A firm that rents automation cells by the week needs a table-top SCARA robot arm. Its customers pick and place small parts, screw and test. The arm moves from site to site, often with a new operator. It gets programmed into its end stops, pulled by its cables and refitted in a hurry. An overrun at full speed and load may cost small replaceable pieces, but not the main structure. The load must not drop when power fails, and positions must survive weeks in store.

The firm's grippers clamp on a round 20 mm end and need up to 15 signal wires, two 6 mm air lines and one 4 mm line at the arm. Controls may stand in a separate cabinet. Use is indoors and dry. This is a middle-priced product: cost matters, but so does downtime.

The maker is a general machine builder with machining, sheet-metal and assembly shops. It has outside suppliers for castings, forgings, mouldings, extrusions, springs, coatings, electronics and drives.

| Need | Target or limit |
|---|---|
| Volume | 600 a year |
| Payload, gripper included | 5 kg |
| Reach | 500 mm |
| Vertical stroke | 200 mm |
| Swing, each arm joint | at least ±110° |
| Speed: arm joints / lift / tool turn | at least 300°/s / 900 mm/s / 1,200°/s |
| Repeatability in the plane | ±0.03 mm |
| Space on the table, cable entry included | 300 x 190 mm |
| Height, in any pose | 850 mm |
| Mass of the arm | 26 kg |
| Sideways pull on exposed cables | 100 N |
| Supply | single-phase 220 V, drives 800 W in all |
| Protection | IP20 |
| Table | four M8 threads on a 150 mm square |

**Design reasoning**

**1. What the loads ask**

The payload and the shaft with its collars, taken as 0.7 kg, weigh 5.7 × 9.81 = 56 N. I allow 8 kg for the outer arm and 3.5 kg for the inner arm. Stretched out, they put about 65 N m of tilt on the shoulder bearing, and the inertia about the shoulder is about 2.94 kg m². At 360°/s (6.28 rad/s) that holds ½ × 2.94 × 6.28² = 58 J, which an overrun must spend somewhere harmless.

**2. Splitting the 500 mm reach**

Two equal 250 mm links would reach closer in: 211 mm from the shoulder with the elbow at 130°, against 251 mm for 325 + 175. But load and shaft would then put 5.7 × 0.25² = 0.36 kg m² on the elbow, against 0.17. I take 325 + 175 and accept the larger blind circle.

The elbow motor sits on its own joint. In the base it would save 0.95 kg at 325 mm, or 0.10 kg m² (3%), but it would need a long belt and a way past the shoulder motor, whose shaft fills that joint's centre.

**3. Shoulder and elbow drives**

Repeatability calls for gearing without backlash, so both joints use flanged 50:1 strain wave units with their own crossed roller bearings. At 75% efficiency:

- Shoulder: 400 W, 1.27 × 50 × 0.75 = 47.6 N m, rated at 47. The reducer limits the peak to 127 N m, which reaches full speed in 2.94 × 6.28 / 127 = 0.15 s, rotor not counted.
- Elbow: 200 W, 0.64 × 50 × 0.75 = 24 N m rated, 69 N m peak.

Both turn at 360°/s with the motor at 3,000 rpm. Eight M8 on a 42 mm circle hold the inner arm; at peak each carries 127 / (8 × 0.021) = 756 N by friction. Eight M6 on 32 mm do the same at the elbow, at 539 N each. The preload of class 8.8 screws holds about 2.5 and 1.4 kN.

**4. One shaft that lifts and turns**

A separate screw beside a splined shaft would need a second column and a carriage in a 123 mm wide arm. A 20 mm ball screw spline does both jobs with two rotary nuts, and its end fits the grippers. The price is coupling: the lift motor must follow every turn to hold the height.

- Lift: 100 W, 40:60 belt, 20 mm lead. 0.32 × 1.5 × 2π × 0.85 / 0.02 = 128 N, rated 125 N against the 56 N weight. 1,100 mm/s needs 4,950 rpm.
- Turn: 100 W through 12:1, giving 0.32 × 12 × 0.9 = 3.46 N m, rated at 3.4, and 1,500°/s. A single stage from 18 teeth would need a 216-tooth wheel 206 mm across, wider than the arm. Two stages, 20:60 and 18:72, fit.

At the 10 N m peak the last belt pulls 10 / 0.0344 = 291 N. I tension it to 145 N a strand, so the slack side falls to about zero only at that peak. The idler's draw screw pulls at that belt's height, so the housing does not tip.

Both small motors have brakes. If either nut were free, the weight could screw the shaft down. The lift's brake must hold 56 × 0.02 / (2π × 1.5) = 0.12 N m; its rating is not fixed yet.

**5. Stops meant to give before the castings**

Each swinging joint has two 9 mm 42CrMo4 pins in urethane sleeves. The shoulder's striker is a longer pin of the same kind, and the elbow's is an M8 screw. They meet at 122.1° and 131.5°, just past the ranges of ±120° and ±130°.

Base and inner arm stand 21 mm apart, so when both shoulder pins yield, each bends on a 10.5 mm lever. With a yield of 750 MPa, as for heat-treated bar over 16 mm thick (the drawing must say so: thinner bar has 900), 9³/6 × 750 = 91 N m, and 91 / 0.0105 = 8.7 kN. With the drive cut, the blow bends each by about 58 / (2 × 91) = 0.32 rad, or 18°, less what the sleeves absorb. Plain 14 mm roots, 24 mm deep in the castings, take the side load, and an M6 stud only retains them. But they press on the seat's mouth with (4 × 8,700 × 24 + 6 × 91,000) / (14 × 24²) = 171 MPa, and sand-cast A356-T6 may yield at 165, so steel bushes or weaker pins are needed. Bent pins unscrew and are renewed.

The shoulder's pins stand 72 mm from its axis, close round the shoulder plate. On an 82.5 mm circle the base's side would let them meet only at 130.8°. The inner arm would then pass the conduit's fitting on the base by about 7 mm, and a hard overrun would drive it in. At 122.1° the gap is 16 mm. Sleeves squeezed flat and bent pins let the arm run on by (7 + 2 × 10.5 × 0.32) / 72 = 0.19 rad, or 11°, which still leaves about 4 mm. A drive still pushing adds 127 × 0.19 = 24 J and takes most of that, so its cut-off time must be worked out. A striker bent by the full 18° reaches 19 × sin 18° + 4.5 × cos 18° = 10.2 mm out from its axis. The shoulder plate is only 72 − 63 = 9 mm away, so such a striker unscrews only with the inner arm taken off. To spare that downtime, the plate's edge needs a relief.

The lift's collars land on urethane buffers in metal cups, 3 mm past each end of the stroke. The blows at elbow and lift still need their own sums.

**6. Structure and processes at 600 a year**

- Base, inner arm and chassis: A356, sand-cast, milled and painted. Die-casting tools would be spread over too few parts, and milling from solid wastes most of the block. Sand asks for 1° draft outside, 2° in pockets and 2 mm of stock on milled faces.
- Inner arm: 44 mm deep, with an 11 mm deck, 9 mm walls and ribs below. If that section ran its full length, 50 N at the tool would bend it about 0.1 mm, which repeats each cycle.
- Shoulder plate, caps, nut cover and stop cap: turned 6061. Nut bracket and idler housing: milled 6061.
- The larger pulleys: sawn from toothed 6061 bar, then turned.
- Stop pins, collars and idler shaft: turned steel.
- Panels, tray, motor plates and supports: laser-cut steel, bent where needed.
- Cover: moulded ABS, 2.5 mm thick. Formed sheet would thin in the screw channels and need every opening trimmed.
- Buffers: moulded TPU. Stop sleeves: cut TPU tube.

Bought: motors, reducers, screw spline, belts, motor pulleys and pinion, bearings, connectors, air fittings, conduit, cells and screws.

**7. Cables past two joints**

The motor shafts fill the reducers' centres, so the harness bows over the arm in a 25.5 mm conduit. It enters on the elbow's axis, so the elbow only twists it. Rubber-lined clips at both ends keep pulls off the plugs, with power and encoder leads apart. Three earth leads meet on a bare milled pad in the base. The top panel has the 15 signal wires, two 6 mm air lines and one 4 mm line.

The twelve leads and tubes fill 49% of the 21.5 mm bore. The usual limit is 40%, but a larger conduit is stiffer and taller. They are drawn in before their plugs go on. The fill stays open: if a flexing trial shows wear, a 24 mm bore is needed.

Four lithium cells, one per encoder, keep the turn counts in store: 2.4 Ah / 50 µA = 48,000 h, over five years. They sit on a tray behind the rear panel, and 120 mm of spare lead lets it draw out with the encoders powered.

**8. Assembly**

1. Build shoulder motor, plate and reducer as a module; lower it into the base.
2. Fit the stop pins, then the inner arm and its cap.
3. Screw the elbow reducer to the chassis, and the chassis to the inner arm.
4. Fit the spline nut, its pulley, the idler and the wide belt; tension it, then insert the elbow motor.
5. Fit the screw nut on its dowelled bracket, then the small motors, each after its belt.
6. Run in the shaft; add nut cover, lower buffer and lower collar.
7. Fit supports, top panel and harness. Pass the cover over the conduit's free end, then fit the upper collar.
8. Connect the base, close its panels and record the zeros. 5 mm pins set shoulder and elbow.

Two reamed 6 mm holes in the foot let a swapped arm return to pins in the table.

**9. Check against the brief**

| Target | Verdict |
|---|---|
| 600 a year | the chosen processes suit it; shop hours have to be added up |
| 5 kg | to be tested: the drives suffice by the sums above, but the bearings' tilt load and off-centre grippers are unproven |
| Reach | met: 500 mm |
| Stroke | 200 mm as a travel, but **missed** over the arm's own table: the lowest 52 mm lie below its top |
| Swing | met by joints and stops: ±120° at the shoulder, ±130° at the elbow. How the conduit moves at the ends is to be tested |
| Speeds | met by gearing: 360°/s, 1,100 mm/s, 1,500°/s. With a full-speed turn against it, the lift keeps about 1,030 mm/s |
| Repeatability | to be tested |
| Table space | 260 x 172 mm over gland and screw heads, but the 15 mm cable, bent at four diameters, makes that 260 + 60 + 7.5 = 328 mm: **missed** if the bend counts, which the buyer must say. An angled gland would shorten it |
| Height | 703 mm stretched; about 770 mm estimated at full shoulder swing, where the conduit's ends come closer. To be tested |
| Mass | met: 23 kg |
| 100 N cable pull | to be tested at fitting and panel; each support takes half on its 26 x 3 mm section, 50 × 212 / 39 = 272 MPa, which S355 holds |
| Supply | met: 400 + 200 + 100 + 100 = 800 W; the drives must be ordered for single phase |
| IP20 | met: the shaft stands in the cover's mouth over the whole stroke, with a gap of 11.75 mm round it when centred. An offset of 0.75 mm would admit the 12.5 mm ball, so the cover's fit needs a tolerance |
| Table threads | met: four 9 mm holes on a 150 mm square |
| Overrun, brake closing | overrun not yet met: the stop pins' seats may yield, so they need steel bushes or weaker pins. Both are then to be tested, and with them the shoulder's bearing, which takes most of the pins' 8.7 kN |
| Cost | not costed; quotes must come first |

IP20 sets the shaft's length of 480 mm. The top of a 400 mm shaft would sink 70 + 3 + 4 = 77 mm below the cover's mouth, overtravel and a flattened buffer included, and leave a 41 mm hole open. So the shaft runs on for 80 mm above its upper collar, turned down to 17.5 mm there to let the collar's snap ring pass; the gap round it, (41 − 17.5) / 2 = 11.75 mm, is too narrow for IP20's 12.5 mm ball. Its clearance to the conduit has to be tried.

Other weak spots:

- The retracted tool end is only 148 mm above the table. The full stroke needs a riser under the base, or work beyond the table's edge. The riser must measure 52 mm plus the gripper's length, but the height limit leaves it only about 850 − 770 = 80 mm, enough for a gripper of 28 mm if the height test bears out the estimated 770 mm; a question to the buyer is whether longer grippers may work beyond the edge.
- The cover's window is a closed ring round the conduit, so taking the cover right off means freeing the harness at the base.
- Some inside corners of chassis and cover remain sharp, and need radii before tooling.

The riser and the changes to stop pins and shoulder plate are not in the model yet.

design.py (build123d, millimetres) builds the pieces and their assembly, and ends with product, the parts list, where each made piece names the folder of its shop programs. Its other words: bodies: what moves as one, the first standing still; joins: how the copies of a body hold; joints: a tree, each at 0 in the pose drawn; stops: copies that meet at the end of a range; couples: gears, screws, belts and cables; cables: drawn only; order: each copy with the way it comes from, and how far; show: about six seconds of the product at work; stands: false if it is held, hung or bolted down; mounted: what a wall, door or bench holds; carries: the load of its use; yearly: how many are made in a year; spec: the ratings, loads, sizes and flows of such a product; turn: leaves its place by turning; drives: what moves each axis; tools: tool points with their payload; unit: two parts of one bought reducer or screw. Part 1 of 4:

FILE: design.py
"""Four-axis SCARA robot: 500 mm reach, 200 mm stroke, 5 kg payload."""
import math
from collections import namedtuple
from functools import cache

from build123d import *


# Heights count from the table. Base and inner arm have their origin on J1, the outer arm's castings and cover on J2.
UP, DOWN, FRONT, REAR, NEAR, FAR = (0, 0, 1), (0, 0, -1), (-1, 0, 0), (1, 0, 0), (0, -1, 0), (0, 1, 0)
CUT = Mode.SUBTRACT
PITCH = {3: 0.5, 4: 0.7, 5: 0.8, 6: 1.0, 8: 1.25, 10: 1.5, 12: 1.75, 32: 1.5}
CLEAR = {3: 3.4, 4: 4.5, 5: 5.5, 6: 6.6, 8: 9.0, 10: 11.0}
LEAD_IN, EDGE_BREAK = 0.5, 0.5
PILOT_PLAY, PLUG_SQUEEZE = 0.04, 0.03  # off the diameter of each spigot; off the width of each socket
DOWEL_D, DOWEL_LENGTH, DOWEL_TIGHT, DOWEL_FREE, ZERO_PIN = 4, 16, 3.97, 4.02, 5
Holes = namedtuple("Holes", "at way d depth kind")  # kind: drill, flat (a counterbore), seat (bored, with a lead-in), and ream or tap, blind or through


def tan(degrees):
    return math.tan(math.radians(degrees))


def polar(r, degrees):
    return r * math.cos(math.radians(degrees)), r * math.sin(math.radians(degrees))


def circle_of(count, d, z, start=0.0, x=0.0):
    return [(x + u, v, z) for u, v in (polar(d / 2, start + 360 * k / count) for k in range(count))]


def both_sides(*points):
    return [(x, side * y, z) for x, y, z in points for side in (1, -1)]


def level(points, z):
    return [(x, y, z) for x, y, _ in points]


# ---- Axes
INNER_LENGTH, OUTER_LENGTH = 325, 175
ELBOW_X, NOSE_X = -INNER_LENGTH, -OUTER_LENGTH
SHOULDER_SWING, ELBOW_SWING, TURN, STROKE, OVERTRAVEL = 120, 130, 360, 200, 3

# ---- Parallel keys, DIN 6885 A, with the depths of their ways in shaft and hub
Key = namedtuple("Key", "width length in_shaft in_hub")
LARGE_KEY, PULLEY_KEY, SHORT_KEY = Key(5, 16, 3, 2.3), Key(3, 16, 1.8, 1.4), Key(3, 10, 1.8, 1.4)

# ---- Servo motors
Motor = namedtuple("Motor", "square length flange pilot pilot_h pcd screw shaft shaft_l corner shoulder key key_z end_screw end_depth")
SHOULDER_MOTOR = Motor(60, 122, 7, 50, 3, 70, 5, 14, 30, 80, 8, LARGE_KEY, 19, 5, 12)
ELBOW_MOTOR = SHOULDER_MOTOR._replace(length=100)
SMALL_MOTOR = Motor(40, 110, 6, 30, 2.5, 46, 4, 8, 25, 54, 1, PULLEY_KEY, 16, 3, 8)
ENCODER_LENGTH, SOCKET_BACK, SOCKET_Y, SOCKET_OUT = 24, 32, 5.5, 4.5
POWER_PLUG, ENCODER_PLUG = (5.5, 9), (7, 7)  # neither enters the other's socket
PLUG_LENGTH, PLUG_DEPTH, PLUG_CORNER, PLUG_GRIP = 12, 6, 1.5, 0.8

# ---- Strain wave reducers, sizes 25 and 20, from the flange's seat toward the output
Reducer = namedtuple("Reducer", "flange pcd body pilot length output output_pcd screw teeth_d seal")
SHOULDER_GEAR = Reducer(107, 96, 86, 67, 46, 64, 42, 8, 63.5, 80)
ELBOW_GEAR = Reducer(93, 82, 72, 56, 38, 52, 32, 6, 50.8, 62)
RATIO, GEAR_FLANGE, GEAR_PILOT, GEAR_SCREWS, GEAR_SCREW_START = 50, 10, 2.8, 8, 22.5
MOTOR_SETBACK, HUB_END, OUTPUT_THREAD, SEAL_CORD = 18, 12.5, 11.5, 1.5
PORT_ANGLES, PORT_THREAD = (45, 225), 8  # grease goes in at one port and out at the other
SEAL_DEPTH, SEAL_WIDTH, SEAL_LEAD_IN = 1.2, 2.1, 0.3  # the O-rings at the reducers' and the motors' flanges are squeezed by 20%

# ---- Castings
STOCK, DRAFT, POCKET_DRAFT = 2, 1, 2

# ---- Base
SHEET = 1.5
BASE_FRONT, BASE_REAR, BASE_TOP = -75 + SHEET, 150 - SHEET, 156
BASE_HALF, BASE_NOSE_HALF, BASE_BOW_X, BASE_EDGE, BASE_CORNER = 64.5, 51, -15, 7, 16
FOOT_WIDTH, FOOT, FOOT_FRONT_R, FOOT_REAR_R, FOOT_BLEND = 172, 10, 32, 18, 3
ROOM_FRONT, ROOM_REAR, ROOM_FLOOR, ROOM_TOP, BASE_WALL = -60, 135, 12, 140, 13.5
FRONT_WINDOW, REAR_WINDOW = (60, 42, 130), (90, 20, 132)  # width, sill, head
CONDUIT_X, CONDUIT_SEAT, CONDUIT_SEAT_DEPTH = 105, 76, 1
PLATE_D, PLATE_TOP, PLATE_SPIGOT, PLATE_PCD, PLATE_SINK, PLATE_EDGE = 126, 165, 84, 116, 4.5, 0.4
SHOULDER_MOTOR_Z = PLATE_TOP - MOTOR_SETBACK
POST_D, POST_H, POST_PIN, SLEEVE_BORE = 16, 13, 9, 8.6  # a steel pin in a urethane sleeve
STRIKER_H = 19  # under the inner arm; it overlaps the base's posts by 11
POST_ROOT, POST_SEAT, POST_BLEND = 14, 24, 1.5  # a plain root in a deep seat takes the blow
POST_THREAD, POST_STUD, POST_RUN_OUT = 6, 11, 2  # the stud under the root only keeps the post in
POST_SOCKET, POST_SOCKET_DEPTH, POST_CHIP_ROOM, POST_BOSS, POST_BOSS_Z = 4, 3, 1, 26, 111


def post_holes(at, way):
    """The seat for a stop post's root, room for its thread's run-out, and its thread."""
    floor, start = ([(x, y, z + way[2] * (POST_SEAT + depth)) for x, y, z in at] for depth in (0, POST_RUN_OUT))
    return (Holes(at, way, POST_ROOT, POST_SEAT, "seat"), Holes(floor, way, CLEAR[POST_THREAD], POST_RUN_OUT, "flat"),
            Holes(start, way, POST_THREAD, POST_STUD - POST_RUN_OUT + 1.5, "tap"))


FOOT_HOLES = Holes(both_sides((-30, 75, FOOT), (120, 75, FOOT)), DOWN, CLEAR[8], FOOT, "drill")
FOOT_SPOTS = Holes(FOOT_HOLES.at, DOWN, 15, 1.8, "flat")
FOOT_SINK_D, FOOT_SINK_ANGLE = 16, 118  # one cone breaks the edges of spot face and hole
FOOT_SINK_DEPTH = FOOT_SINK_D / 2 / tan(FOOT_SINK_ANGLE / 2)
FOOT_PIN_HOLES = Holes([(-55, 0, 0), (130, 0, 0)], UP, 6, 7, "ream")  # for two ISO 2338 pins in the table
PLATE_TAPS = Holes(circle_of(12, PLATE_PCD, BASE_TOP, 15), DOWN, 4, 9, "tap")
BASE_DOWEL = Holes([(PLATE_PCD / 2, 0, BASE_TOP)], DOWN, DOWEL_TIGHT, DOWEL_LENGTH / 2, "ream")  # clocks the shoulder plate and its zero hole
BASE_POST_HOLES = post_holes(both_sides((50.8, 51, BASE_TOP)), DOWN)  # 72 from J1, like the striker
BASE_USER_TAPS = Holes(both_sides((135, 52, BASE_TOP)), DOWN, 5, 8, "tap")
CONDUIT_TAP = Holes([(CONDUIT_X, 0, BASE_TOP - CONDUIT_SEAT_DEPTH)], DOWN, 32, BASE_TOP - CONDUIT_SEAT_DEPTH - ROOM_TOP, "tap through")  # M32 x 1.5
FRONT_TAPS = Holes(both_sides((BASE_FRONT, 40, 32), (BASE_FRONT, 40, 142)), REAR, 4, 8, "tap")
REAR_TAPS = Holes(both_sides((BASE_REAR, 53, 22), (BASE_REAR, 53, 138)), FRONT, 4, 8, "tap")
Tongue = namedtuple("Tongue", "front rear width bottom")  # two hang from the room's ceiling and face the rear window
CLIP_TONGUE, EARTH_TONGUE = Tongue(77, 86, 62, 97), Tongue(125, 138.5, 48, 114)
EARTH_PAD_X, EARTH_PAD_Z = EARTH_TONGUE.rear - STOCK, (113, 129)  # milled and left bare
BASE_EARTH_TAPS = Holes([(EARTH_PAD_X, y, 123) for y in (-16, 16, 0)], FRONT, 4, EARTH_PAD_X - EARTH_TONGUE.front, "tap through")
CLIP_Y, CLIP_REACH, BASE_CLIP_Z = 9.5, 13, 106  # the harness clips' loops, from there to their screws, and their height in the base
BASE_CLIP_TAPS = Holes(both_sides((CLIP_TONGUE.rear, CLIP_Y + CLIP_REACH, BASE_CLIP_Z)), FRONT, 5, CLIP_TONGUE.rear - CLIP_TONGUE.front, "tap through")
FRONT_PANEL, REAR_PANEL, PANEL_R = (90, 11, 150), (120, 11, 150), 4  # width, lower edge, upper edge

# ---- Shoulder plate
PLATE_HOLES = Holes(level(PLATE_TAPS.at, PLATE_TOP), DOWN, CLEAR[4], PLATE_TOP - BASE_TOP, "drill")
PLATE_SINKS = Holes(PLATE_HOLES.at, DOWN, 7.5, PLATE_SINK, "flat")
PLATE_GEAR_HOLES = Holes(circle_of(GEAR_SCREWS, SHOULDER_GEAR.pcd, BASE_TOP, GEAR_SCREW_START), UP, CLEAR[5], PLATE_TOP - BASE_TOP, "drill")
PLATE_GEAR_SINKS = Holes(PLATE_GEAR_HOLES.at, UP, 9.5, 5.3, "flat")
PLATE_MOTOR_TAPS = Holes(circle_of(4, SHOULDER_MOTOR.pcd, SHOULDER_MOTOR_Z, 45), UP, 5, 10.5, "tap")
PLATE_ZERO_HOLE = Holes([(-PLATE_PCD / 2, 0, PLATE_TOP)], DOWN, ZERO_PIN, PLATE_TOP - BASE_TOP, "ream through")
PLATE_DOWEL_HOLE = PLATE_ZERO_HOLE._replace(at=level(BASE_DOWEL.at, PLATE_TOP), d=DOWEL_FREE)
PILOT_SEAT = 3

# ---- Inner arm
ARM_BOTTOM, ARM_TOP, ARM_HALF, ARM_EDGE, SHOULDER_R, SHOULDER_BLEND = 177, 221, 49, 3, 56, 260
ARM_WALL, ARM_DECK, ARM_RIB, ARM_BAYS, ARM_BAY_SPAN = 9, 11, 8, 3, (-258, -98)  # ribbed underside
SHOULDER_OUTPUT_Z = PLATE_TOP + SHOULDER_GEAR.length
ELBOW_SEAT_Z = 233
ELBOW_OUTPUT_Z = ELBOW_SEAT_Z - ELBOW_GEAR.length
ARM_WEB, OUTPUT_SEAT, GEAR_ROOM, ELBOW_HEAD_ROOM = 10, 2, 2, 48
CAP_D, CAP_H, CAP_PCD, CAP_ROOM, CAP_SKIN, CAP_SINK, CAP_EDGE = 86, 11, 74, 60, 2.5, 2.5, 1
ARM_SHOULDER_HOLES = Holes(circle_of(GEAR_SCREWS, SHOULDER_GEAR.output_pcd, ARM_TOP), DOWN, CLEAR[8], ARM_WEB, "drill")
ARM_ELBOW_HOLES = Holes(circle_of(GEAR_SCREWS, ELBOW_GEAR.output_pcd, ELBOW_OUTPUT_Z - ARM_WEB, x=ELBOW_X), UP, CLEAR[6], ARM_WEB, "drill")
SHOULDER_CAP_TAPS = Holes(circle_of(4, CAP_PCD, ARM_TOP), DOWN, 4, ARM_WEB + OUTPUT_SEAT, "tap through")
ELBOW_CAP_TAPS = Holes(circle_of(4, CAP_PCD, ARM_BOTTOM, x=ELBOW_X), UP, 4, 9, "tap")
ARM_POST_SPOTS = Holes(both_sides((ELBOW_X + 53, 38, ARM_TOP)), DOWN, POST_D + 1, 1, "flat")  # the posts pass 2 under the cast chassis
ARM_POST_HOLES = post_holes(level(ARM_POST_SPOTS.at, ARM_TOP - ARM_POST_SPOTS.depth), DOWN)
ARM_STRIKER_HOLES = post_holes([(-72, 0, ARM_BOTTOM)], UP)
ARM_ZERO_HOLE = Holes(level(PLATE_ZERO_HOLE.at, ARM_TOP), DOWN, ZERO_PIN, ARM_TOP - ARM_BOTTOM, "ream through")
TAB_TIP, TAB_ROOT, TAB_T, TAB_R, TAB_BLEND = (-66, 16), (-40, 23), 11, 6, 3  # at the elbow end: x from J2, and half width
ELBOW_ZERO_AT = (-59, 10)
TAB_ZERO_HOLE = Holes([(ELBOW_X + ELBOW_ZERO_AT[0], ELBOW_ZERO_AT[1], ARM_TOP)], DOWN, ZERO_PIN, TAB_T, "ream through")
CAP_HOLES = Holes(circle_of(4, CAP_PCD, CAP_H), DOWN, CLEAR[4], CAP_H, "drill")
CAP_SINKS = Holes(CAP_HOLES.at, DOWN, 8, CAP_SINK, "flat")

# ---- Ball screw spline, size 20, lead 20
SHAFT_D, SHAFT_BORE, SHAFT_LENGTH, SHAFT_END, LEAD = 20, 14, 480, 145, 20
SHAFT_HEAD, SHAFT_HEAD_D = 80, 17.5  # above the upper collar, so that the shaft never sinks below the cover's mouth; the snap ring slips over it
TRACK_R, TRACK_CENTRE, TRACKS, HELIX_START, HELIX_TURNS = 1.5, 10.7, 3, 42, 18
NUT_PILOT, NUT_FLANGE, NUT_FLANGE_T, NUT_PCD, NUT_RING, NUT_RACE, NUT_END = 56, 72, 6, 64, 21, 46, 3
Nut = namedtuple("Nut", "length hub hub_l tail pcd screws")
SPLINE_NUT, SCREW_NUT = Nut(63, 43.5, 12, 35, 36, 6), Nut(48, 39, 11, 39, 31, 4)
SPLINE_SEAT_Z, BRACKET_Z, BRACKET_T = 244, 294, 10
SPLINE_FACE_Z = SPLINE_SEAT_Z + NUT_FLANGE_T + SPLINE_NUT.hub_l
SCREW_FACE_Z = BRACKET_Z - NUT_FLANGE_T - SCREW_NUT.hub_l
NIPPLE_Z, NIPPLE_ANGLE = 3.8, 120  # one nipple looks through a port in the chassis, the other over its rim
INDEX_FLAT, INDEX_SPAN = 0.5, (8, 18)  # it clocks the tool, and looks along the arm at J4's zero
SNAP_WIRE, SNAP_GAP, SNAP_DOWN = 2, 4, 3  # DIN 7993 A20, hooped by the upper collar
COLLAR_D, COLLAR_H, COLLAR_SLIT, COLLAR_SCREW_X, COLLAR_SEAT, LOWER_COLLAR_Z = 38, 12, 1.5, 14, 4, 173
COLLAR_RECESS = (SHAFT_D + SNAP_WIRE + 0.2, SNAP_DOWN + SNAP_WIRE / 2)
COLLAR_NOTCH = 7.5  # the screw's head stays within the rim, which passes through the turret
COLLAR_HOLE = Holes([(COLLAR_SCREW_X, -COLLAR_SEAT, COLLAR_H / 2)], FAR, CLEAR[4], COLLAR_SEAT, "flat")
COLLAR_TAP = Holes([(COLLAR_SCREW_X, 0, COLLAR_H / 2)], FAR, 4, 15, "tap through")

# ---- Ends of the stroke: each collar lands on a urethane buffer, snapped into a fixed metal cup
BUFFER_D, BUFFER_TIP, BUFFER_H, BUFFER_RIM, BUFFER_BORE = 32, 27, 4, 0.8, 21.5
BUFFER_NECK, BUFFER_BARB, BARB_H, CUP_FLOOR = 25, 25.8, 1.2, 3
NUT_COVER_D, NUT_COVER_KNEE, NUT_COVER_TIP, NUT_COVER_BOTTOM = 45, 209, 33, 195  # a sleeve down to the knee, then a cone
NUT_COVER_FLANGE, NUT_COVER_BORE, NUT_COVER_TAPER, NUT_COVER_SPIGOT = 4, 36.5, (32, 4.5), (48, 1)
NUT_COVER_Z, NUT_COVER_SEAT = 227.5, 73  # its flange is sunk in the belly, on a seat 1.5 under the turning nut's shoulder
NUT_COVER_HOLES = Holes(circle_of(3, NUT_PCD, 0), DOWN, CLEAR[3], NUT_COVER_FLANGE, "drill")
UPPER_COLLAR_Z = SHAFT_END + SHAFT_LENGTH - SHAFT_HEAD - COLLAR_H
TOP_STOP = NUT_COVER_BOTTOM - BUFFER_H - LOWER_COLLAR_Z - COLLAR_H
BOTTOM_STOP = TOP_STOP - STROKE - 2 * OVERTRAVEL
STOP_CAP_Z = BRACKET_Z + BRACKET_T
STOP_CAP_H = UPPER_COLLAR_Z + BOTTOM_STOP - BUFFER_H - STOP_CAP_Z
STOP_CAP_FLANGE, STOP_CAP_D, STOP_CAP_BORE, STOP_CAP_RECESS = 10, 48, 41, (NUT_PILOT + 0.2, 6)
STOP_CAP_HOLES = Holes(circle_of(3, NUT_PCD, 0), UP, CLEAR[3], STOP_CAP_FLANGE, "drill")

# ---- Belts, 3 mm GT profile: length, width, teeth of the driving and the driven pulley, middle height
Belt = namedtuple("Belt", "length width driver driven z")
LIFT_BELT, FIRST_BELT, SECOND_BELT = Belt(396, 10, 40, 60, 278.3), Belt(219, 10, 20, 60, 291.3), Belt(300, 15, 18, 72, 262.3)
BELT_PITCH, BELT_LAND, BELT_BACK = 3, 0.38, 0.8  # land and back lie inside and outside the pitch line
TOOTH_DEPTH, TOOTH_R, TOOTH_BLEND = 1.15, 0.87, 0.35  # the belt's round tooth fills the pulley's groove without play
PULLEY_FLANGE, PULLEY_HUB_D, PULLEY_HUB_L, PULLEY_BORE, SET_SCREW = 0.8, 18, 7, 22, (3, 4)
END_WASHER, M5_WASHER = (3.2, 12, 1.5), (5.3, 10, 1)


def pitch_radius(teeth):
    return teeth * BELT_PITCH / (2 * math.pi)


def tip_radius(teeth):
    return pitch_radius(teeth) - BELT_LAND


def half_pulley(belt):
    """Half the width of a flanged pulley."""
    return (belt.width + 1) / 2 + PULLEY_FLANGE


def centres(belt):
    """The distance between the pulleys at which the belt is taut."""
    small, large = pitch_radius(belt.driver), pitch_radius(belt.driven)
    span = belt.length / 3
    for _ in range(20):
        slant = math.asin((large - small) / span)
        span = (belt.length - math.pi * (small + large) - 2 * slant * (large - small)) / (2 * math.cos(slant))
    return span


LIFT_Y, TURN_Y, MOTOR_PLATE_T, SLOT_TRAVEL = 30, -25, 4, 5  # the motors and the idler slide along x, each by its own screw
NOSE_AT = (NOSE_X, 0)
IDLER_AT = (NOSE_X + math.sqrt(centres(SECOND_BELT) ** 2 - TURN_Y**2), TURN_Y)
TURN_AT = (IDLER_AT[0] + centres(FIRST_BELT), TURN_Y)
LIFT_AT = (NOSE_X + math.sqrt(centres(LIFT_BELT) ** 2 - LIFT_Y**2), LIFT_Y)
SPLINE_PULLEY, LIFT_PULLEY = (7.8, 4, 8.2), (6.8, 4.2, 4.2)  # skirt over the nut, web, height from the nut's face
PULLEY_DISH = 47
FLANGE_D, FLANGE_SEAT, LIP_BORE, ROLLED_LIP = 60, 46, 44, (47.6, 0.5)  # each flange of the lift pulley sits on a lip that is rolled over it

# ---- Motor plates: the motor's place, the underside, three pillars outside the belt, the tension screw's lug and the edge that it pushes
Mount = namedtuple("Mount", "at z pillars lug edge outline")
LIFT_EDGE, TURN_EDGE = -99.5, -61.5
LIFT_MOUNT = Mount(LIFT_AT, 286, [(-92, 52), (-25, 47), (-41, 3)], (-108, 52), LIFT_EDGE,
                   [(LIFT_EDGE, 57), (LIFT_EDGE, 45), (-77, 38), (-77, 9.5), (-48.5, 9.5), (-48.5, -3), (-33.5, -3), (-33.5, 38), (-17.5, 41), (-17.5, 52.5), (-60, 57)])
TURN_MOUNT = Mount(TURN_AT, 299, [(-54, -50.5), (-25, -47), (-57, 0)], (-70, -52), TURN_EDGE,
                   [(TURN_EDGE, -45.5), (TURN_EDGE, -56.5), (-17.5, -52.5), (-17.5, -41), (-34, -38), (-34, -4.5), (-49.5, -4.5), (-49.5, 5.5), (-64.5, 5.5), (-64.5, -4.5), (-76.5, -4.5), (-76.5, -45.5)])
MOUNTS, MOTOR_PLATE_BORE = (LIFT_MOUNT, TURN_MOUNT), 30.4
SMALL_MOTOR_TAPS = Holes(circle_of(4, SMALL_MOTOR.pcd, MOTOR_PLATE_T, 45), DOWN, 4, MOTOR_PLATE_T, "tap through")

# ---- Idler between the two turning belts: its pinion runs between two 608 bearings in a C-shaped housing
BEARING_BORE, BEARING_D, BEARING_W, BEARING_RING = 8, 22, 7, 12.5
JOURNAL, WHEEL_BORE = BEARING_BORE + 0.004, BEARING_BORE + 0.01  # k5 and H7
IDLER_Z, IDLER_FOOT, IDLER_SILL, IDLER_DECK, IDLER_H, IDLER_HUB, IDLER_WEB_BORE = 241.5, 6, 11, 30.5, 40.5, 28, 18
IDLER_SIZE, IDLER_MIDDLE, IDLER_CORNER, IDLER_SPINE = (56, 39), -1, 6.5, (-28, -14, 10)  # the spine's two ends in x, and its width
IDLER_HORN, IDLER_GAP_R = (19, 26.5, 26), 4.5  # the horn behind the pinion takes the draw screw: its two ends in x, and its height
IDLER_SLOTS = both_sides((15, 14, IDLER_FOOT), (-15, 14, IDLER_FOOT))
IDLER_POCKET = (IDLER_SIZE[0] + SLOT_TRAVEL + 0.2, IDLER_SIZE[1] + 0.2)
IDLER_HEAD, IDLER_HEAD_H, SHIM_D, IDLER_SHIM, IDLER_SPACER, WHEEL_W = 11, 2, 12, 1, 6.5, 12
CLIP_GROOVE, CLIP_T = (23, 1.1), 1  # DIN 472
PINION_Z = SECOND_BELT.z - IDLER_Z
BEARINGS_Z = (IDLER_SILL - BEARING_W, PINION_Z + half_pulley(SECOND_BELT) + IDLER_SHIM)
CLIP_Z = BEARINGS_Z[1] + BEARING_W
WHEEL_Z = CLIP_Z + IDLER_SPACER
IDLER_TOP = WHEEL_Z + WHEEL_W - 0.3  # short of the wheel's face, so that the end screw clamps the whole stack
IDLER_KEYS = [(PULLEY_KEY, PINION_Z), (SHORT_KEY, WHEEL_Z + 5.4)]
IDLER_END_TAP = Holes([(0, 0, IDLER_TOP)], DOWN, SMALL_MOTOR.end_screw, SMALL_MOTOR.end_depth, "tap")
WHEEL_HOLES = Holes(circle_of(4, 40, WHEEL_W, 45), DOWN, 10, WHEEL_W, "drill")  # a driver reaches the housing's screws through them
DRAW_TAP = Holes([(IDLER_HORN[1], 0, PINION_Z)], FRONT, 5, IDLER_HORN[1] - IDLER_HORN[0], "tap through")  # at the belt's height, so that the housing doesn't tip
FORK_X, FORK_SIZE, FORK_TOP, FORK_SLOT = -65.5, (22, 10), 269, 6  # the draw screw's head bears on this fork of the chassis
FORK_FACE, FORK_SEAT, FORK_FLOOR = FORK_X + FORK_SIZE[1] / 2 - STOCK, (11, 20, 4.5), 256.5

# ---- Outer arm chassis
NOSE_R, TAIL_R, FLANK_R = 51, 57, 579  # 123.3 wide at the seam; the draft adds 1.5 at the underside
CHASSIS_BOTTOM, SEAM, BOSS_Z, BOSS_D = 235, 278, 223, 110
BELLY_Z, BELLY_R, BELLY_END, BELLY_ROUND, BELLY_TAPER = 223, 51.5, -75, 13, 4  # deepest under the nose, it narrows and runs out toward the elbow
CHASSIS_WALL, CHASSIS_FLOOR, ELBOW_BOSS_END, ELBOW_MOTOR_SEAT = 7, 245.5, -71, (63, 63, 8.5)
ELBOW_MOTOR_Z = ELBOW_SEAT_Z + MOTOR_SETBACK
LIP_INSET = 2.8  # the lip that locates the cover
GATE_X, GATE_POCKET, GATE_POCKET_DEPTH = -70, (16, 7.5, 3), 1  # room in the cover's seat for the stub of its gate
PILLAR_D, NOSE_WALL_R, NOSE_WALL, NOSE_WALL_ANGLE = 11, 42, 8, 32
PIER_X, PIER_Y, WEB_T = (-164, -153), 43.5, 9
WALL_WEBS = [((-110, 52.5), (-90, 54)), ((-72, -54), (-52, -53.5)), *[((x0, side * y0), (x1, side * y1)) for x0, y0, x1, y1 in ((-168, 46, -150, 49), (-28, 52.5, -22, 52)) for side in (1, -1)]]
MOTOR_PILLAR_D, PILLAR_WEB_Z, JACK_LUG_D = 10, 270, 9
PAD_SIZE, PAD_R, PAD_PITCH, PAD_X, PAD_HALF, PAD_NOSE = (25, 10), 2, 15, -79, 60, NOSE_X - 48.4
PAD_Z = CHASSIS_BOTTOM + PAD_SIZE[1] / 2
PAD_SILLS = both_sides((PAD_X, PAD_HALF, CHASSIS_BOTTOM))  # where the side pads meet the underside
PAD_WALL, PAD_BEVEL = 1.3, 2.4  # each pad's recess has a low wall, and is bevelled from there to the skin
FLUTES = [(-136, 52, 95), (41, 31, 37)]  # x, y, the way it opens
COVER_TAPS = Holes(both_sides(*[(x, y, SEAM) for x, y, _ in FLUTES]), DOWN, 4, 9, "tap")
SUPPORT_TAPS = Holes(both_sides((-7, 47.5, SEAM), (7, 47.5, SEAM)), DOWN, 4, 10, "tap")
CHASSIS_EARTH_TAP = Holes([(48, 0, SEAM)], DOWN, 4, 11, "tap")
MOTOR_PLATE_TAPS = [Holes([(*p, mount.z) for p in mount.pillars], DOWN, 4, 9, "tap") for mount in MOUNTS]
BRACKET_TAPS = Holes(both_sides((NOSE_X - 37, 19, BRACKET_Z), (PIER_X[0], PIER_Y, BRACKET_Z)), DOWN, 4, 11.5, "tap")
BRACKET_DOWELS = Holes(both_sides((PIER_X[1], PIER_Y, BRACKET_Z)), DOWN, DOWEL_TIGHT, DOWEL_LENGTH / 2, "ream")
JACK_TAPS = Holes([(m.lug[0] - JACK_LUG_D / 2 - 0.5, m.lug[1], m.z + MOTOR_PLATE_T / 2) for m in MOUNTS], REAR, 3, JACK_LUG_D + 1, "tap through")
RIM_SPOTS = Holes(level(COVER_TAPS.at + SUPPORT_TAPS.at + CHASSIS_EARTH_TAP.at, SEAM + STOCK), DOWN, 22, STOCK, "flat")
PILLAR_SPOTS = [Holes([(*p, mount.z + STOCK) for p in mount.pillars], DOWN, 14, STOCK, "flat") for mount in MOUNTS]
GREASE_HOLES = [Holes([(*polar(TAIL_R - 1, -angle), ELBOW_SEAT_Z - GEAR_FLANGE / 2)], (*polar(-1, -angle), 0), 6, 11, "drill") for angle in PORT_ANGLES]
ELBOW_GEAR_HOLES = Holes(circle_of(GEAR_SCREWS, ELBOW_GEAR.pcd, ELBOW_MOTOR_Z, GEAR_SCREW_START), DOWN, CLEAR[5], MOTOR_SETBACK, "drill")
ELBOW_GEAR_SPOTS = Holes(level(ELBOW_GEAR_HOLES.at, ELBOW_MOTOR_Z + STOCK), DOWN, 10, STOCK, "flat")
ELBOW_MOTOR_TAPS = Holes(circle_of(4, ELBOW_MOTOR.pcd, ELBOW_MOTOR_Z, 45), DOWN, 5, 10.5, "tap")
SPLINE_TAPS = Holes(circle_of(6, NUT_PCD, SPLINE_SEAT_Z, 30, NOSE_X), DOWN, 4, SPLINE_SEAT_Z - NUT_COVER_Z, "tap through")
NIPPLE_SPOT = Holes(circle_of(1, NUT_FLANGE + 4, SPLINE_SEAT_Z + 3, NIPPLE_ANGLE, NOSE_X), DOWN, 10, 3, "flat")
NIPPLE_PORT = Holes(circle_of(1, 2 * NOSE_R + 1.4, SPLINE_SEAT_Z + NIPPLE_Z, NIPPLE_ANGLE, NOSE_X), (*polar(-1, NIPPLE_ANGLE), 0), 12, 9, "tap through")  # passes a 10 mm nozzle
PORT_SINK = 1.2  # the countersinks of the three grease ports
NUT_COVER_TAPS = Holes(circle_of(3, NUT_PCD, NUT_COVER_Z, 0, NOSE_X), UP, 3, 7, "tap")
IDLER_TAPS = Holes([(IDLER_AT[0] + x, TURN_Y + y, IDLER_Z) for x, y, _ in IDLER_SLOTS], DOWN, 4, IDLER_Z - BELLY_Z, "tap through")
CHASSIS_STRIKER_TAP = Holes([(-63, 0, CHASSIS_BOTTOM)], UP, 8, 18, "tap")
CHASSIS_ZERO_HOLE = Holes([(*ELBOW_ZERO_AT, CHASSIS_BOTTOM)], UP, ZERO_PIN, 8, "ream")
NOSE_PAD_TAPS = Holes(both_sides((PAD_NOSE, PAD_PITCH / 2, PAD_Z)), REAR, 4, 6, "tap")
NEAR_PAD_TAPS = Holes([(PAD_X + k * PAD_PITCH / 2, -PAD_HALF, PAD_Z) for k in (-1, 1)], FAR, 4, 6, "tap")
FAR_PAD_TAPS = Holes([(x, -y, z) for x, y, z in NEAR_PAD_TAPS.at], NEAR, 4, 6, "tap")

# ---- Nut bracket
BRACKET_R, BRACKET_TONGUE, BRACKET_BAR, BRACKET_BLEND = 37.5, (46, 50), (22, 98), 7  # the tongue's radius and width
BRACKET_HOLES = Holes([(x - NOSE_X, y, BRACKET_T) for x, y, _ in BRACKET_TAPS.at], DOWN, CLEAR[4], BRACKET_T, "drill")
BRACKET_PIN_HOLES = Holes([(x - NOSE_X, y, BRACKET_T) for x, y, _ in BRACKET_DOWELS.at], DOWN, 4.02, BRACKET_T, "ream through")
BRACKET_NUT_TAPS = Holes(circle_of(6, NUT_PCD, BRACKET_T, 30), DOWN, 4, BRACKET_T, "tap through")
BRACKET_CAP_TAPS = Holes(level(STOP_CAP_HOLES.at, BRACKET_T), DOWN, 3, BRACKET_T, "tap through")

# ---- Cover
COVER_WALL, COVER_DRAFT, COVER_EDGE, ROOF = 2.5, 2.5, 8, 471
ROOF_FRONT, LEDGE_REAR, LEDGE_SLOPE, ROOF_BLEND, LEDGE_BLEND = -105, (-146, 378), 12, 16, 12
TURRET_FRONT, TURRET_REAR, TURRET_WIDTH, TURRET_FOOT, TURRET_TOP = -204.5, -137, 64, 350, 418
TURRET_NOSE_R, TURRET_BACK_R, TURRET_EDGE, TURRET_DRAFT, TURRET_HOLE, TURRET_BLEND = 30, 13, 6, 2, 41, 1.5
CROWN_H, CROWN_STEP = 6.5, 3
FLUTE_R, FLUTE_FLOOR, FLUTE_FLARE, FLUTE_DRAFT, FLUTE_BLEND = 5, 3, 14, 1, 3

# ---- Top panel and its supports
TOP_PANEL_X, TOP_PANEL, TOP_PANEL_R, TOP_PANEL_Z, WINDOW_GAP, WINDOW_DRAFT = -35, (128, 60), 6, 465, 1.2, 3
SKIRT_T, SKIRT_H = 1.3, 3  # the window's wall reaches down to the sunken panel, and catches it when the conduit is pulled aside
TOP_FACE = TOP_PANEL_Z + SHEET
TOP_SCREWS = both_sides((-93, 24, TOP_FACE), (23, 24, TOP_FACE))
SUPPORT_T, SUPPORT_Y, SUPPORT_FOOT, SUPPORT_TAB, SUPPORT_TAB_Y = 3, 33, (26, 52.2), 12, 19
SUPPORT_REAR, SUPPORT_KNEE, SUPPORT_BEAM = 28, (295, 418), (442, 453)
CLINCH_HOLE, STANDOFF_H, BOARD_T, BOARD_HOLE = 4.2, 8, 1.6, 3.2
BRAKE_BOARD, BRAKE_BOARD_AT, BRAKE_BOARD_HOLES = (36, 56), (8, 384), [(0, -23), (0, 23)]
STANDOFF_HOLES = Holes([(BRAKE_BOARD_AT[0] + x, SUPPORT_Y, BRAKE_BOARD_AT[1] + z) for x, z in BRAKE_BOARD_HOLES], FAR, CLINCH_HOLE, 2 * SUPPORT_T, "drill")
SUPPLY_HEADER, BUTTON_HEADER, BRAKE_HEADERS = (9, -15), (-9, -15), [(-9, 15), (9, 15)]

# ---- Panel fittings: thread, its pitch, length behind the panel, nut across flats, nut height
Fitting = namedtuple("Fitting", "thread pitch behind af nut")
AIR_6, AIR_4 = Fitting(14, 1, 20, 17, 4), Fitting(12, 1, 18, 14, 4)
AIR_HEIGHT, AIR_HEXAGON = {6: 11, 4: 5}, {6: 7, 4: 3}  # of the body and of its hexagon, by the size of the tube
BUTTON, LAMP = Fitting(12, 0.75, 20, 14, 3), Fitting(12, 0.75, 16, 14, 3)
LAMP_BEZEL, LAMP_LENS, LAMP_DOME = (16, 2), (12, 12), 4  # diameter and height
CONDUIT_END, GLAND = Fitting(32, 1.5, 12, 38, 6), Fitting(25, 1.5, 9, 32, 6)
PANEL_PLAY = 0.3
CONDUIT_D, CONDUIT_END_D, CONDUIT_END_H, CONDUIT_END_EDGE, CONDUIT_DEPTH, CONDUIT_BORE = 25.5, 48, 30, 4.5, 20, 22  # NW 22 conduit, 21.5 inside
CABINET_CABLE = 15
Lane = namedtuple("Lane", "d out y clip")  # in the conduit: how far out of the bow's middle line a lead lies, and its y; and its angle round the liner of its clips
LANES = {  # power leads lie at +y and signal leads at -y; the air tubes are not clamped
    "elbow power": Lane(4.5, -6, 4.8, 185), "lift power": Lane(4.5, 1.9, 7.8, 35), "turn power": Lane(4.5, -1.2, 3.8, 290), "earth": Lane(3, -2.6, 8.3, 110),
    "elbow encoder": Lane(3.5, -5.6, -6.4, 200), "lift encoder": Lane(3.5, 2.3, -8, 330), "turn encoder": Lane(3.5, -1.9, -8.3, 265),
    "brakes": Lane(3, -6.4, -1.4, 142), "user": Lane(5, -1.7, -2.7, 62),
    "air 1": Lane(6, 6.6, 3.2, None), "air 2": Lane(6, 6.6, -3.2, None), "air 3": Lane(4, 2.3, 0, None)}
P_CLIP_D, P_CLIP_W, P_CLIP_T, P_CLIP_BEND, P_CLIP_END, P_CLIP_LEGS = 10, 12, 0.8, 1.5, 19, 1.8
LINER_T, LINER_W, LINER_RUN, LINER_ARC, LINER_SQUEEZE = 1.5, 14.4, 5.3, 285, 0.2  # each lead presses into the rubber
P_CLIP_AXIS = P_CLIP_D / 2 + LINER_T + P_CLIP_T
CLIP_BAR, CLIP_BAR_X, CLIP_BAR_Z, BAR_SCREWS = (8, 20), 12, 426, 12  # it joins the two supports under the conduit
BAR_CLIP_TAPS = Holes(both_sides((CLIP_BAR_X, CLIP_Y + CLIP_REACH, CLIP_BAR_Z)), REAR, 5, CLIP_BAR[0], "tap through")
BAR_END_TAPS = [Holes([(CLIP_BAR_X + CLIP_BAR[0] / 2, side * SUPPORT_Y, CLIP_BAR_Z + k * BAR_SCREWS / 2) for k in (1, -1)], (0, -side, 0), 3, 8, "tap") for side in (1, -1)]
LUG_PALM, LUG_T, LUG_END, LUG_TUBE, LUG_BORE, LUG_BARREL, LOCK_WASHER_T, TOOTHED_WASHER_T = 8, 1.6, 14, 4.2, 2.6, 7, 0.9, 0.5
TOP_AIR_6, TOP_AIR_4, TOP_LAMP, TOP_BUTTON, TOP_DSUB = [(-79, 13), (-79, -13)], (-58, -3), (-58, 16), (-36, 6), (-43, -19)
REAR_AIR_6, REAR_AIR_4, REAR_GLAND, REAR_DSUB, REAR_EARTH = [(-35, 56), (-35, 78)], (-35, 100), (-6, 82), (26, 94), (39, 56)  # y, z
ENTRY_PLATE, ENTRY_WINDOW = (39, 74), (34, 48)  # the window passes the cabinet cable's socket, plug and lug
ENTRY_SCREWS = [(x, y) for x in (-12, 12) for y in (-31, 31)]
DSUB_FLANGE, DSUB_BODY, DSUB_CUTOUT, DSUB_SCREWS, DSUB_T, DSUB_BEHIND = (39.2, 12.5), (27.5, 10.7), (27.4, 9.8), 33.3, 1, 9.5  # DA-15 shell, IEC 60807

# ---- Battery tray
TRAY_Z, TRAY_FRONT, TRAY_WIDTH, TRAY_LIP = 24, 42, 84, 43
TRAY_SCREWS = both_sides((BASE_REAR, 22, 36))
TRAY_WALL_X, TRAY_WALL_TOP, TRAY_RELIEF = (83, 111), 94, (2, 3.5)  # the bent-up wall that carries the harness socket
HARNESS_PLUG, HARNESS_WALL, HARNESS_SOCKET_L, HARNESS_EAR = (10, 43), 1, 24, (2, 45, 12)  # 2 x 10 poles at 4.2
HARNESS_X, HARNESS_Z, HARNESS_SCREWS = 90, 71, 32  # the middle between its two screws, and their distance
HARNESS_HOLES = Holes([(HARNESS_X, TRAY_WIDTH / 2 - SHEET, HARNESS_Z + k * HARNESS_SCREWS / 2) for k in (1, -1)], FAR, CLINCH_HOLE, SHEET, "drill")
HOLDER_X, HOLDER, HOLDER_FLOOR, HOLDER_SCREWS = 111, (58, 72, 11.5), 2, (-18, 18)
CELL_D, CELL_L, CELL_Z, CELL_Y = 14.3, 50.3, 8.7, (-27.5, -12, 12, 27.5)
JUNCTION_BOARD, JUNCTION_X, JUNCTION_HOLES = (38, 84), 61.5, [(x, y) for x in (-13, 13) for y in (-36, 36)]
ENCODER_HEADERS, TRUNK_HEADER, CELL_HEADER, HEADER_H = [(-9, y) for y in (-8, -24, 24, 8)], (11, -12), (11, 18), 9


# ======== Features that many pieces share

def disc(d, z0, z1, at=((0, 0),), mode=Mode.ADD):
    with Locations(*[(p[0], p[1], (z0 + z1) / 2) for p in at]):
        Cylinder(d / 2, abs(z1 - z0), mode=mode)


def boss(d, z0, z1, at=((0, 0),), draft=DRAFT, mode=Mode.ADD):
    """A drafted round boss that is d across at its end z1."""
    radii = [d / 2 + abs(z1 - z0) * tan(draft), d / 2]
    with Locations(*[(p[0], p[1], (z0 + z1) / 2) for p in at]):
        Cone(*(radii if z1 > z0 else radii[::-1]), abs(z1 - z0), mode=mode)


def turned(*profile, x=0.0, mode=Mode.ADD):
    """Revolves a profile of (diameter, z) about the upright axis at x."""
    with BuildSketch(Plane.XZ) as half:
        Polygon(*[(x + d / 2, z) for d, z in profile], align=None)
    revolve(half.sketch.faces(), Axis((x, 0, 0), UP), mode=mode)


def seat(d, mouth, floor, x=0.0):
    """A bore with a lead-in at its mouth."""
    way = math.copysign(LEAD_IN, floor - mouth)
    turned((0, mouth), (d + 2 * LEAD_IN, mouth), (d, mouth + way), (d, floor), (0, floor), x=x, mode=CUT)


def motor_seat(face, end):
    """The bore for a large motor's pilot, with a recess for the O-ring that lies round the pilot's root."""
    way, pilot = math.copysign(1, end - face), SHOULDER_MOTOR.pilot
    recess, floor = pilot + 2 * SEAL_WIDTH, face + way * SEAL_DEPTH
    turned((0, face), (recess, face), (recess, floor), (pilot + 2 * SEAL_LEAD_IN, floor), (pilot, floor + way * SEAL_LEAD_IN), (pilot, end), (0, end), mode=CUT)


def hexagon(af, z0, z1, mode=Mode.ADD):
    with BuildSketch(Plane.XY.offset(z0)) as section:
        RegularPolygon(af / 2, 6, major_radius=False)
    extrude(section.sketch, z1 - z0, mode=mode)


def slab(size, z0, z1, at=(0, 0), r=0.0, mode=Mode.ADD):
    with BuildSketch(Plane.XY.offset(z0)) as section:
        with Locations(at):
            RectangleRounded(*size[:2], r) if r else Rectangle(*size[:2])
    extrude(section.sketch, z1 - z0, mode=mode)


def drill(*sets):
    """Cuts sets of holes; a blind thread has three pitches of core hole under it."""
    for holes in sets:
        with Locations(*[Plane(p, z_dir=holes.way) for p in holes.at]):
            Cylinder(holes.d / 2, holes.depth, align=(Align.CENTER, Align.CENTER, Align.MIN), mode=CUT)
            if holes.kind == "tap":
                pitch = PITCH[holes.d]
                Cylinder((holes.d - pitch) / 2, holes.depth + 3 * pitch, align=(Align.CENTER, Align.CENTER, Align.MIN), mode=CUT)
        if holes.kind == "seat":
            countersink(holes)


def countersink(holes, size=LEAD_IN):
    with Locations(*[Plane(p, z_dir=holes.way) for p in holes.at]):
        Cone(holes.d / 2 + size, holes.d / 2, size, align=(Align.CENTER, Align.CENTER, Align.MIN), mode=CUT)


def end_face(solid, way):
    """The face that lies furthest along way."""
    return solid.faces().sort_by(Axis((0, 0, 0), way))[-1]


def keyway_plane(shaft, key, z):
    """The floor of a keyway on the shaft's +x side."""
    return Plane((shaft / 2 - key.in_shaft, 0, z), x_dir=UP, z_dir=REAR)


def shaft_keyway(shaft, key, z):
    with BuildSketch(keyway_plane(shaft, key, z)) as way:
        SlotOverall(key.length, key.width)
    extrude(way.sketch, key.width, mode=CUT)


def hub_keyway(bore, key, z0, z1):
    reach = bore / 2 + key.in_hub
    slab((reach, key.width), z0, z1, (reach / 2, 0), mode=CUT)


# ======== Base

def base_plan(z, inset, front, rear, corner=0):
    """Straight sides that bow in toward the front."""
    with BuildSketch(Plane.XY.offset(z)) as plan:
        with BuildLine():
            bow, nose = (BASE_BOW_X, BASE_HALF - inset), (BASE_FRONT - 3 * STOCK, BASE_NOSE_HALF - 2 - inset)
            Polyline((rear, 0), (rear, bow[1]), bow)
            TangentArc(bow, nose, tangent=(-1, 0))
            Line(nose, (nose[0], 0))
            mirror(about=Plane.XZ)
        make_face()
        split(bisect_by=Plane.YZ.offset(front))
        if corner:
            fillet([v for v in plan.vertices().group_by(Axis.X)[0] if abs(v.Y) > corner], corner)
    return plan.sketch


def base_panel_outline(panel, x, r):
    width, low, high = panel
    with BuildSketch(Plane.YZ.offset(x)) as outline:
        with Locations((0, (low + high) / 2)):
            RectangleRounded(width, high - low, r)
    return outline.sketch


def hanging(tongue):
    with BuildPart() as block:
        slab((tongue.rear - tongue.front, tongue.width), tongue.bottom, BASE_TOP, ((tongue.front + tongue.rear) / 2, 0))
        fillet(block.edges(), 3)
    return block.part


@cache
def base_room():
    """The cored room, with its windows to the front, the rear and the shoulder."""
    with BuildPart() as room:
        extrude(base_plan(ROOM_FLOOR, BASE_WALL, ROOM_FRONT, ROOM_REAR), ROOM_TOP - ROOM_FLOOR, dir=UP)
        fillet([e for e in room.edges() if abs(e.center().X - BASE_BOW_X) > 0.01], 5)
        extrude(base_panel_outline(FRONT_WINDOW, ROOM_FRONT, 10), BASE_FRONT - 3 * STOCK - ROOM_FRONT)
        extrude(base_panel_outline(REAR_WINDOW, ROOM_REAR, 4), BASE_REAR + 3 * STOCK - ROOM_REAR)
        disc(PLATE_SPIGOT - 2 * STOCK, ROOM_TOP, BASE_TOP + STOCK)
        boss(POST_BOSS, ROOM_TOP, POST_BOSS_Z, BASE_POST_HOLES[0].at, POCKET_DRAFT, CUT)
        fillet([e for e in room.edges(Select.LAST) if abs(e.center().Z - POST_BOSS_Z) < 0.01 and e.geom_type == GeomType.CIRCLE], 4)
        fillet([e for e in room.edges().filter_by(Axis.X) if abs(e.center().Z - POST_BOSS_Z) < 0.01], 3)
        for tongue in (CLIP_TONGUE, EARTH_TONGUE):
            add(hanging(tongue), mode=CUT)
            fillet(room.edges(Select.NEW), 2.5)
    return room.part


@cache
def base_body():
    """The outside as cast, with stock on foot, top and both ends."""
    front, rear, top = BASE_FRONT - STOCK, BASE_REAR + STOCK, BASE_TOP + STOCK
    spread = 3  # the ends grow by their draft toward the foot
    with BuildPart() as body:
        with BuildSketch(Plane.XY.offset(-STOCK)) as foot:
            with Locations(((front + rear) / 2, 0)):
                Rectangle(rear - front + 2 * spread, FOOT_WIDTH)
            fillet(foot.vertices().group_by(Axis.X)[0], FOOT_FRONT_R)
            fillet(foot.vertices().group_by(Axis.X)[-1], FOOT_REAR_R)
        extrude(amount=FOOT + STOCK, taper=POCKET_DRAFT)
        lean = (top - FOOT) * tan(DRAFT)
        loft([base_plan(z, inset, front - spread + inset, rear + spread, BASE_CORNER) for z, inset in ((FOOT, 0), (top, lean))], ruled=True)
        split(bisect_by=Plane((front, 0, top), z_dir=(1, 0, -tan(DRAFT))))
        split(bisect_by=Plane((rear, 0, top), z_dir=(-1, 0, -tan(DRAFT))))
        along = [e for e in body.edges() if e.bounding_box().size.X > 2 * FOOT_FRONT_R and abs(e.center().Y) < BASE_HALF + 1]
        fillet([e for e in along if abs(e.center().Z - top) < 0.01], BASE_EDGE)
        along = [e for e in body.edges() if e.bounding_box().size.X > 2 * FOOT_FRONT_R and abs(e.center().Y) < BASE_HALF + 1]
        fillet([e for e in along if abs(e.center().Z - FOOT) < 0.01], FOOT_BLEND)
    return body.part


@cache
def base_faced():
    with BuildPart() as faced:
        add(base_body())
        slab((BASE_REAR - BASE_FRONT, 2 * FOOT_WIDTH), 0, BASE_TOP, ((BASE_FRONT + BASE_REAR) / 2, 0), mode=Mode.INTERSECT)
    return faced.part


def square_edges(base):
    """The edges that facing leaves square: round the foot, across the top's front, and round the rear face."""
    return (end_face(base, DOWN).edges(), end_face(base, FRONT).edges().sort_by(Axis.Z)[-1:],
            end_face(base, REAR).edges().filter_by_position(Axis.Z, FOOT, BASE_TOP))

def make_base():
    with BuildPart() as base:
        add(base_faced())
        chamfer([edge for edges in square_edges(base.part) for edge in edges], EDGE_BREAK)
        add(base_room(), mode=CUT)
        seat(PLATE_SPIGOT, BASE_TOP, ROOM_TOP - 1)
        seat(CONDUIT_SEAT, BASE_TOP, BASE_TOP - CONDUIT_SEAT_DEPTH, CONDUIT_X)
        slab((2 * STOCK, EARTH_TONGUE.width), *EARTH_PAD_Z, (EARTH_TONGUE.rear, 0), mode=CUT)
        drill(FOOT_HOLES, FOOT_SPOTS, FOOT_PIN_HOLES, PLATE_TAPS, BASE_DOWEL, *BASE_POST_HOLES, BASE_USER_TAPS, CONDUIT_TAP, BASE_EARTH_TAPS, BASE_CLIP_TAPS, FRONT_TAPS, REAR_TAPS)
        with Locations(*level(FOOT_HOLES.at, FOOT - FOOT_SINK_DEPTH / 2)):
            Cone(0, FOOT_SINK_D / 2, FOOT_SINK_DEPTH, mode=CUT)
    return base.part


def panel_blank(panel, taps):
    """A base panel lying flat: its x is the base's y, and its y the height."""
    width, low, high = panel
    slab((width, high - low), 0, SHEET, (0, (low + high) / 2), PANEL_R)
    disc(CLEAR[4], 0, SHEET, [p[1:] for p in taps.at], CUT)


def dsub_cutout(at, turn):
    with BuildSketch() as cutout:
        with Locations(Location(at, turn)):
            RectangleRounded(*DSUB_CUTOUT, 2)
            SlotCenterToCenter(DSUB_SCREWS, BOARD_HOLE)
    extrude(cutout.sketch, SHEET, mode=CUT)


def make_front_panel():
    with BuildPart() as panel:
        panel_blank(FRONT_PANEL, FRONT_TAPS)
    return panel.part


def make_rear_panel():
    with BuildPart() as panel:
        panel_blank(REAR_PANEL, REAR_TAPS)
        for fitting, places in ((AIR_6, REAR_AIR_6), (AIR_4, [REAR_AIR_4])):
            disc(fitting.thread + PANEL_PLAY, 0, SHEET, places, CUT)
        slab(ENTRY_WINDOW, 0, SHEET, REAR_GLAND, PANEL_R, CUT)
        disc(CLINCH_HOLE, 0, SHEET, [(REAR_GLAND[0] + x, REAR_GLAND[1] + y) for x, y in ENTRY_SCREWS], CUT)
        dsub_cutout(REAR_DSUB, 90)
        disc(CLEAR[3], 0, SHEET, [p[1:] for p in TRAY_SCREWS], CUT)
        disc(CLEAR[4], 0, SHEET, [REAR_EARTH], CUT)
    return panel.part


def make_entry_plate():
    with BuildPart() as plate:
        slab(ENTRY_PLATE, 0, SHEET, r=PANEL_R)
        disc(GLAND.thread + PANEL_PLAY, 0, SHEET, mode=CUT)
        disc(CLEAR[3], 0, SHEET, ENTRY_SCREWS, CUT)
    return plate.part


def bent_section(plane, thickness, *corners):
    """The section of a bent sheet from the corners of its middle line; inside radii are one thickness."""
    with BuildSketch(plane) as section:
        with BuildLine():
            FilletPolyline(*corners, radius=1.5 * thickness)
        trace(line_width=thickness)
    return section.sketch


def make_battery_tray():
    with BuildPart() as tray:
        x, z, edge, (front, rear) = BASE_REAR - SHEET / 2, TRAY_Z + SHEET / 2, TRAY_WIDTH / 2, TRAY_WALL_X
        extrude(bent_section(Plane.XZ, SHEET, (TRAY_FRONT, z), (x, z), (x, TRAY_LIP)), edge, both=True)
        slab((rear - front + 2 * TRAY_RELIEF[0], 2 * TRAY_RELIEF[1]), TRAY_Z, TRAY_Z + SHEET, ((front + rear) / 2, edge), mode=CUT)
        wall = bent_section(Plane.YZ.offset(front), SHEET, (edge - TRAY_RELIEF[1], z), (edge - SHEET / 2, z), (edge - SHEET / 2, TRAY_WALL_TOP))
        extrude(wall, rear - front, dir=REAR)
        disc(CLINCH_HOLE, TRAY_Z, TRAY_Z + SHEET, [(HOLDER_X + x, 0) for x in HOLDER_SCREWS], CUT)
        disc(CLINCH_HOLE, TRAY_Z, TRAY_Z + SHEET, [(JUNCTION_X + x, y) for x, y in JUNCTION_HOLES], CUT)
        drill(Holes(TRAY_SCREWS, FRONT, CLINCH_HOLE, SHEET, "drill"), HARNESS_HOLES)
    return tray.part


def board(size, holes):
    with BuildPart() as bare:
        slab(size, 0, BOARD_T)
        disc(BOARD_HOLE, 0, BOARD_T, holes, CUT)
    return bare.part


def make_junction_board():
    return board(JUNCTION_BOARD, JUNCTION_HOLES)


def make_brake_board():
    return board(BRAKE_BOARD, BRAKE_BOARD_HOLES)


def make_shoulder_plate():
    spigot, edge = PLATE_SPIGOT - PILOT_PLAY, 2 * LEAD_IN
    with BuildPart() as plate:
        turned((0, SHOULDER_MOTOR_Z), (spigot - edge, SHOULDER_MOTOR_Z), (spigot, SHOULDER_MOTOR_Z + LEAD_IN), (spigot, BASE_TOP),
               (PLATE_D, BASE_TOP), (PLATE_D, PLATE_TOP), (0, PLATE_TOP))
        chamfer(plate.edges().filter_by(GeomType.CIRCLE).group_by(SortBy.RADIUS)[-1], PLATE_EDGE)
        motor_seat(SHOULDER_MOTOR_Z, PLATE_TOP)
        seat(SHOULDER_GEAR.pilot, PLATE_TOP, PLATE_TOP - PILOT_SEAT)
        drill(PLATE_HOLES, PLATE_SINKS, PLATE_GEAR_HOLES, PLATE_GEAR_SINKS, PLATE_MOTOR_TAPS, PLATE_ZERO_HOLE, PLATE_DOWEL_HOLE)
    return plate.part


def stop_pin(height):
    """The root's underside is z = 0; the pin blends into the root just inside the casting."""
    neck, top = POST_SEAT - POST_BLEND, POST_SEAT + height
    with BuildPart() as post:
        disc(POST_ROOT - PILOT_PLAY, 0, neck)
        chamfer(post.edges().group_by(Axis.Z)[0], LEAD_IN)
        disc(POST_PIN, neck, top)
        fillet(post.edges().filter_by(GeomType.CIRCLE).group_by(Axis.Z)[-2].sort_by(SortBy.RADIUS)[0], POST_BLEND)
        disc(POST_THREAD, -POST_STUD, 0)
        chamfer(post.edges().group_by(Axis.Z)[0] + post.edges().group_by(Axis.Z)[-1], LEAD_IN)
        hexagon(POST_SOCKET, top - POST_SOCKET_DEPTH, top, CUT)
        disc(POST_SOCKET + 0.1, top - POST_SOCKET_DEPTH - POST_CHIP_ROOM, top, mode=CUT)
    return post.part


def make_stop_post():
    return stop_pin(POST_H)


def make_striker_post():
    return stop_pin(STRIKER_H)


def make_stop_sleeve():
    return make_ring(SLEEVE_BORE, POST_D, POST_H)


def make_striker_sleeve():
    return make_ring(SLEEVE_BORE, POST_D, STRIKER_H)


# ======== Inner arm

def arm_plan(z):
    """Parallel sides and a round elbow end, swelling to the shoulder; drafted from the top."""
    inset = (ARM_TOP - z) * tan(DRAFT)
    half, shoulder = ARM_HALF - inset, SHOULDER_R - inset
    blend = Vector(-math.sqrt((SHOULDER_R + SHOULDER_BLEND) ** 2 - (ARM_HALF + SHOULDER_BLEND) ** 2), ARM_HALF + SHOULDER_BLEND)
    x, y, _ = blend.normalized() * shoulder
    with BuildSketch(Plane.XY.offset(z)) as plan:
        with BuildLine():
            ThreePointArc((x, -y), (shoulder, 0), (x, y))
            ThreePointArc((ELBOW_X, half), (ELBOW_X - half, 0), (ELBOW_X, -half))
            for side in (1, -1):
                TangentArc((blend.X, side * half), (x, side * y), tangent=(1, 0))
                Line((blend.X, side * half), (ELBOW_X, side * half))
        make_face()
    return plan.sketch


@cache
def inner_arm_casting():
    bottom, top = ARM_BOTTOM - STOCK, ARM_TOP + STOCK
    step = (ARM_BAY_SPAN[1] - ARM_BAY_SPAN[0] + ARM_RIB) / ARM_BAYS
    with BuildPart() as bay:
        with BuildSketch(Plane.XY.offset(bottom)):
            RectangleRounded(step - ARM_RIB, 2 * (ARM_HALF - ARM_WALL), 10)
        extrude(amount=ARM_TOP - ARM_DECK - bottom, taper=POCKET_DRAFT)
        fillet(bay.edges().group_by(Axis.Z)[-1], 4)
    with BuildPart() as shoulder_well:
        boss(SHOULDER_GEAR.body - 3 * STOCK, bottom, SHOULDER_OUTPUT_Z - OUTPUT_SEAT - STOCK, draft=POCKET_DRAFT)
        fillet(shoulder_well.edges().group_by(Axis.Z)[-1], 4)
    with BuildPart() as tab:
        with BuildSketch(Plane((ELBOW_X, 0, top))) as plan:
            Polygon(TAB_ROOT, TAB_TIP, *[(x, -y) for x, y in (TAB_TIP, TAB_ROOT)], align=None)
            fillet(plan.vertices().group_by(Axis.X)[0], TAB_R)
        extrude(amount=TAB_T + STOCK, dir=DOWN)
        draft(tab.faces().sort_by(Axis.Z)[1:-1], Plane.XY.offset(top), -POCKET_DRAFT)
    with BuildPart() as casting:
        loft([arm_plan(bottom), arm_plan(top)], ruled=True)
        add(tab.part)
        fillet([e for e in casting.edges(Select.NEW) if e.center().Z < ARM_TOP], TAB_BLEND)
        with Locations((sum(ARM_BAY_SPAN) / 2, 0)), GridLocations(step, 0, ARM_BAYS, 1):
            add(bay.part, mode=CUT)
        add(shoulder_well.part, mode=CUT)
    return casting.part


@cache
def inner_arm_faced():
    with BuildPart() as faced:
        add(inner_arm_casting())
        split(bisect_by=Plane.XY.offset(ARM_BOTTOM))
        split(bisect_by=Plane.XY.offset(ARM_TOP), keep=Keep.BOTTOM)
    return faced.part


def bay_mouths(arm):
    return end_face(arm, DOWN).inner_wires().sort_by(Axis.X)[:ARM_BAYS]
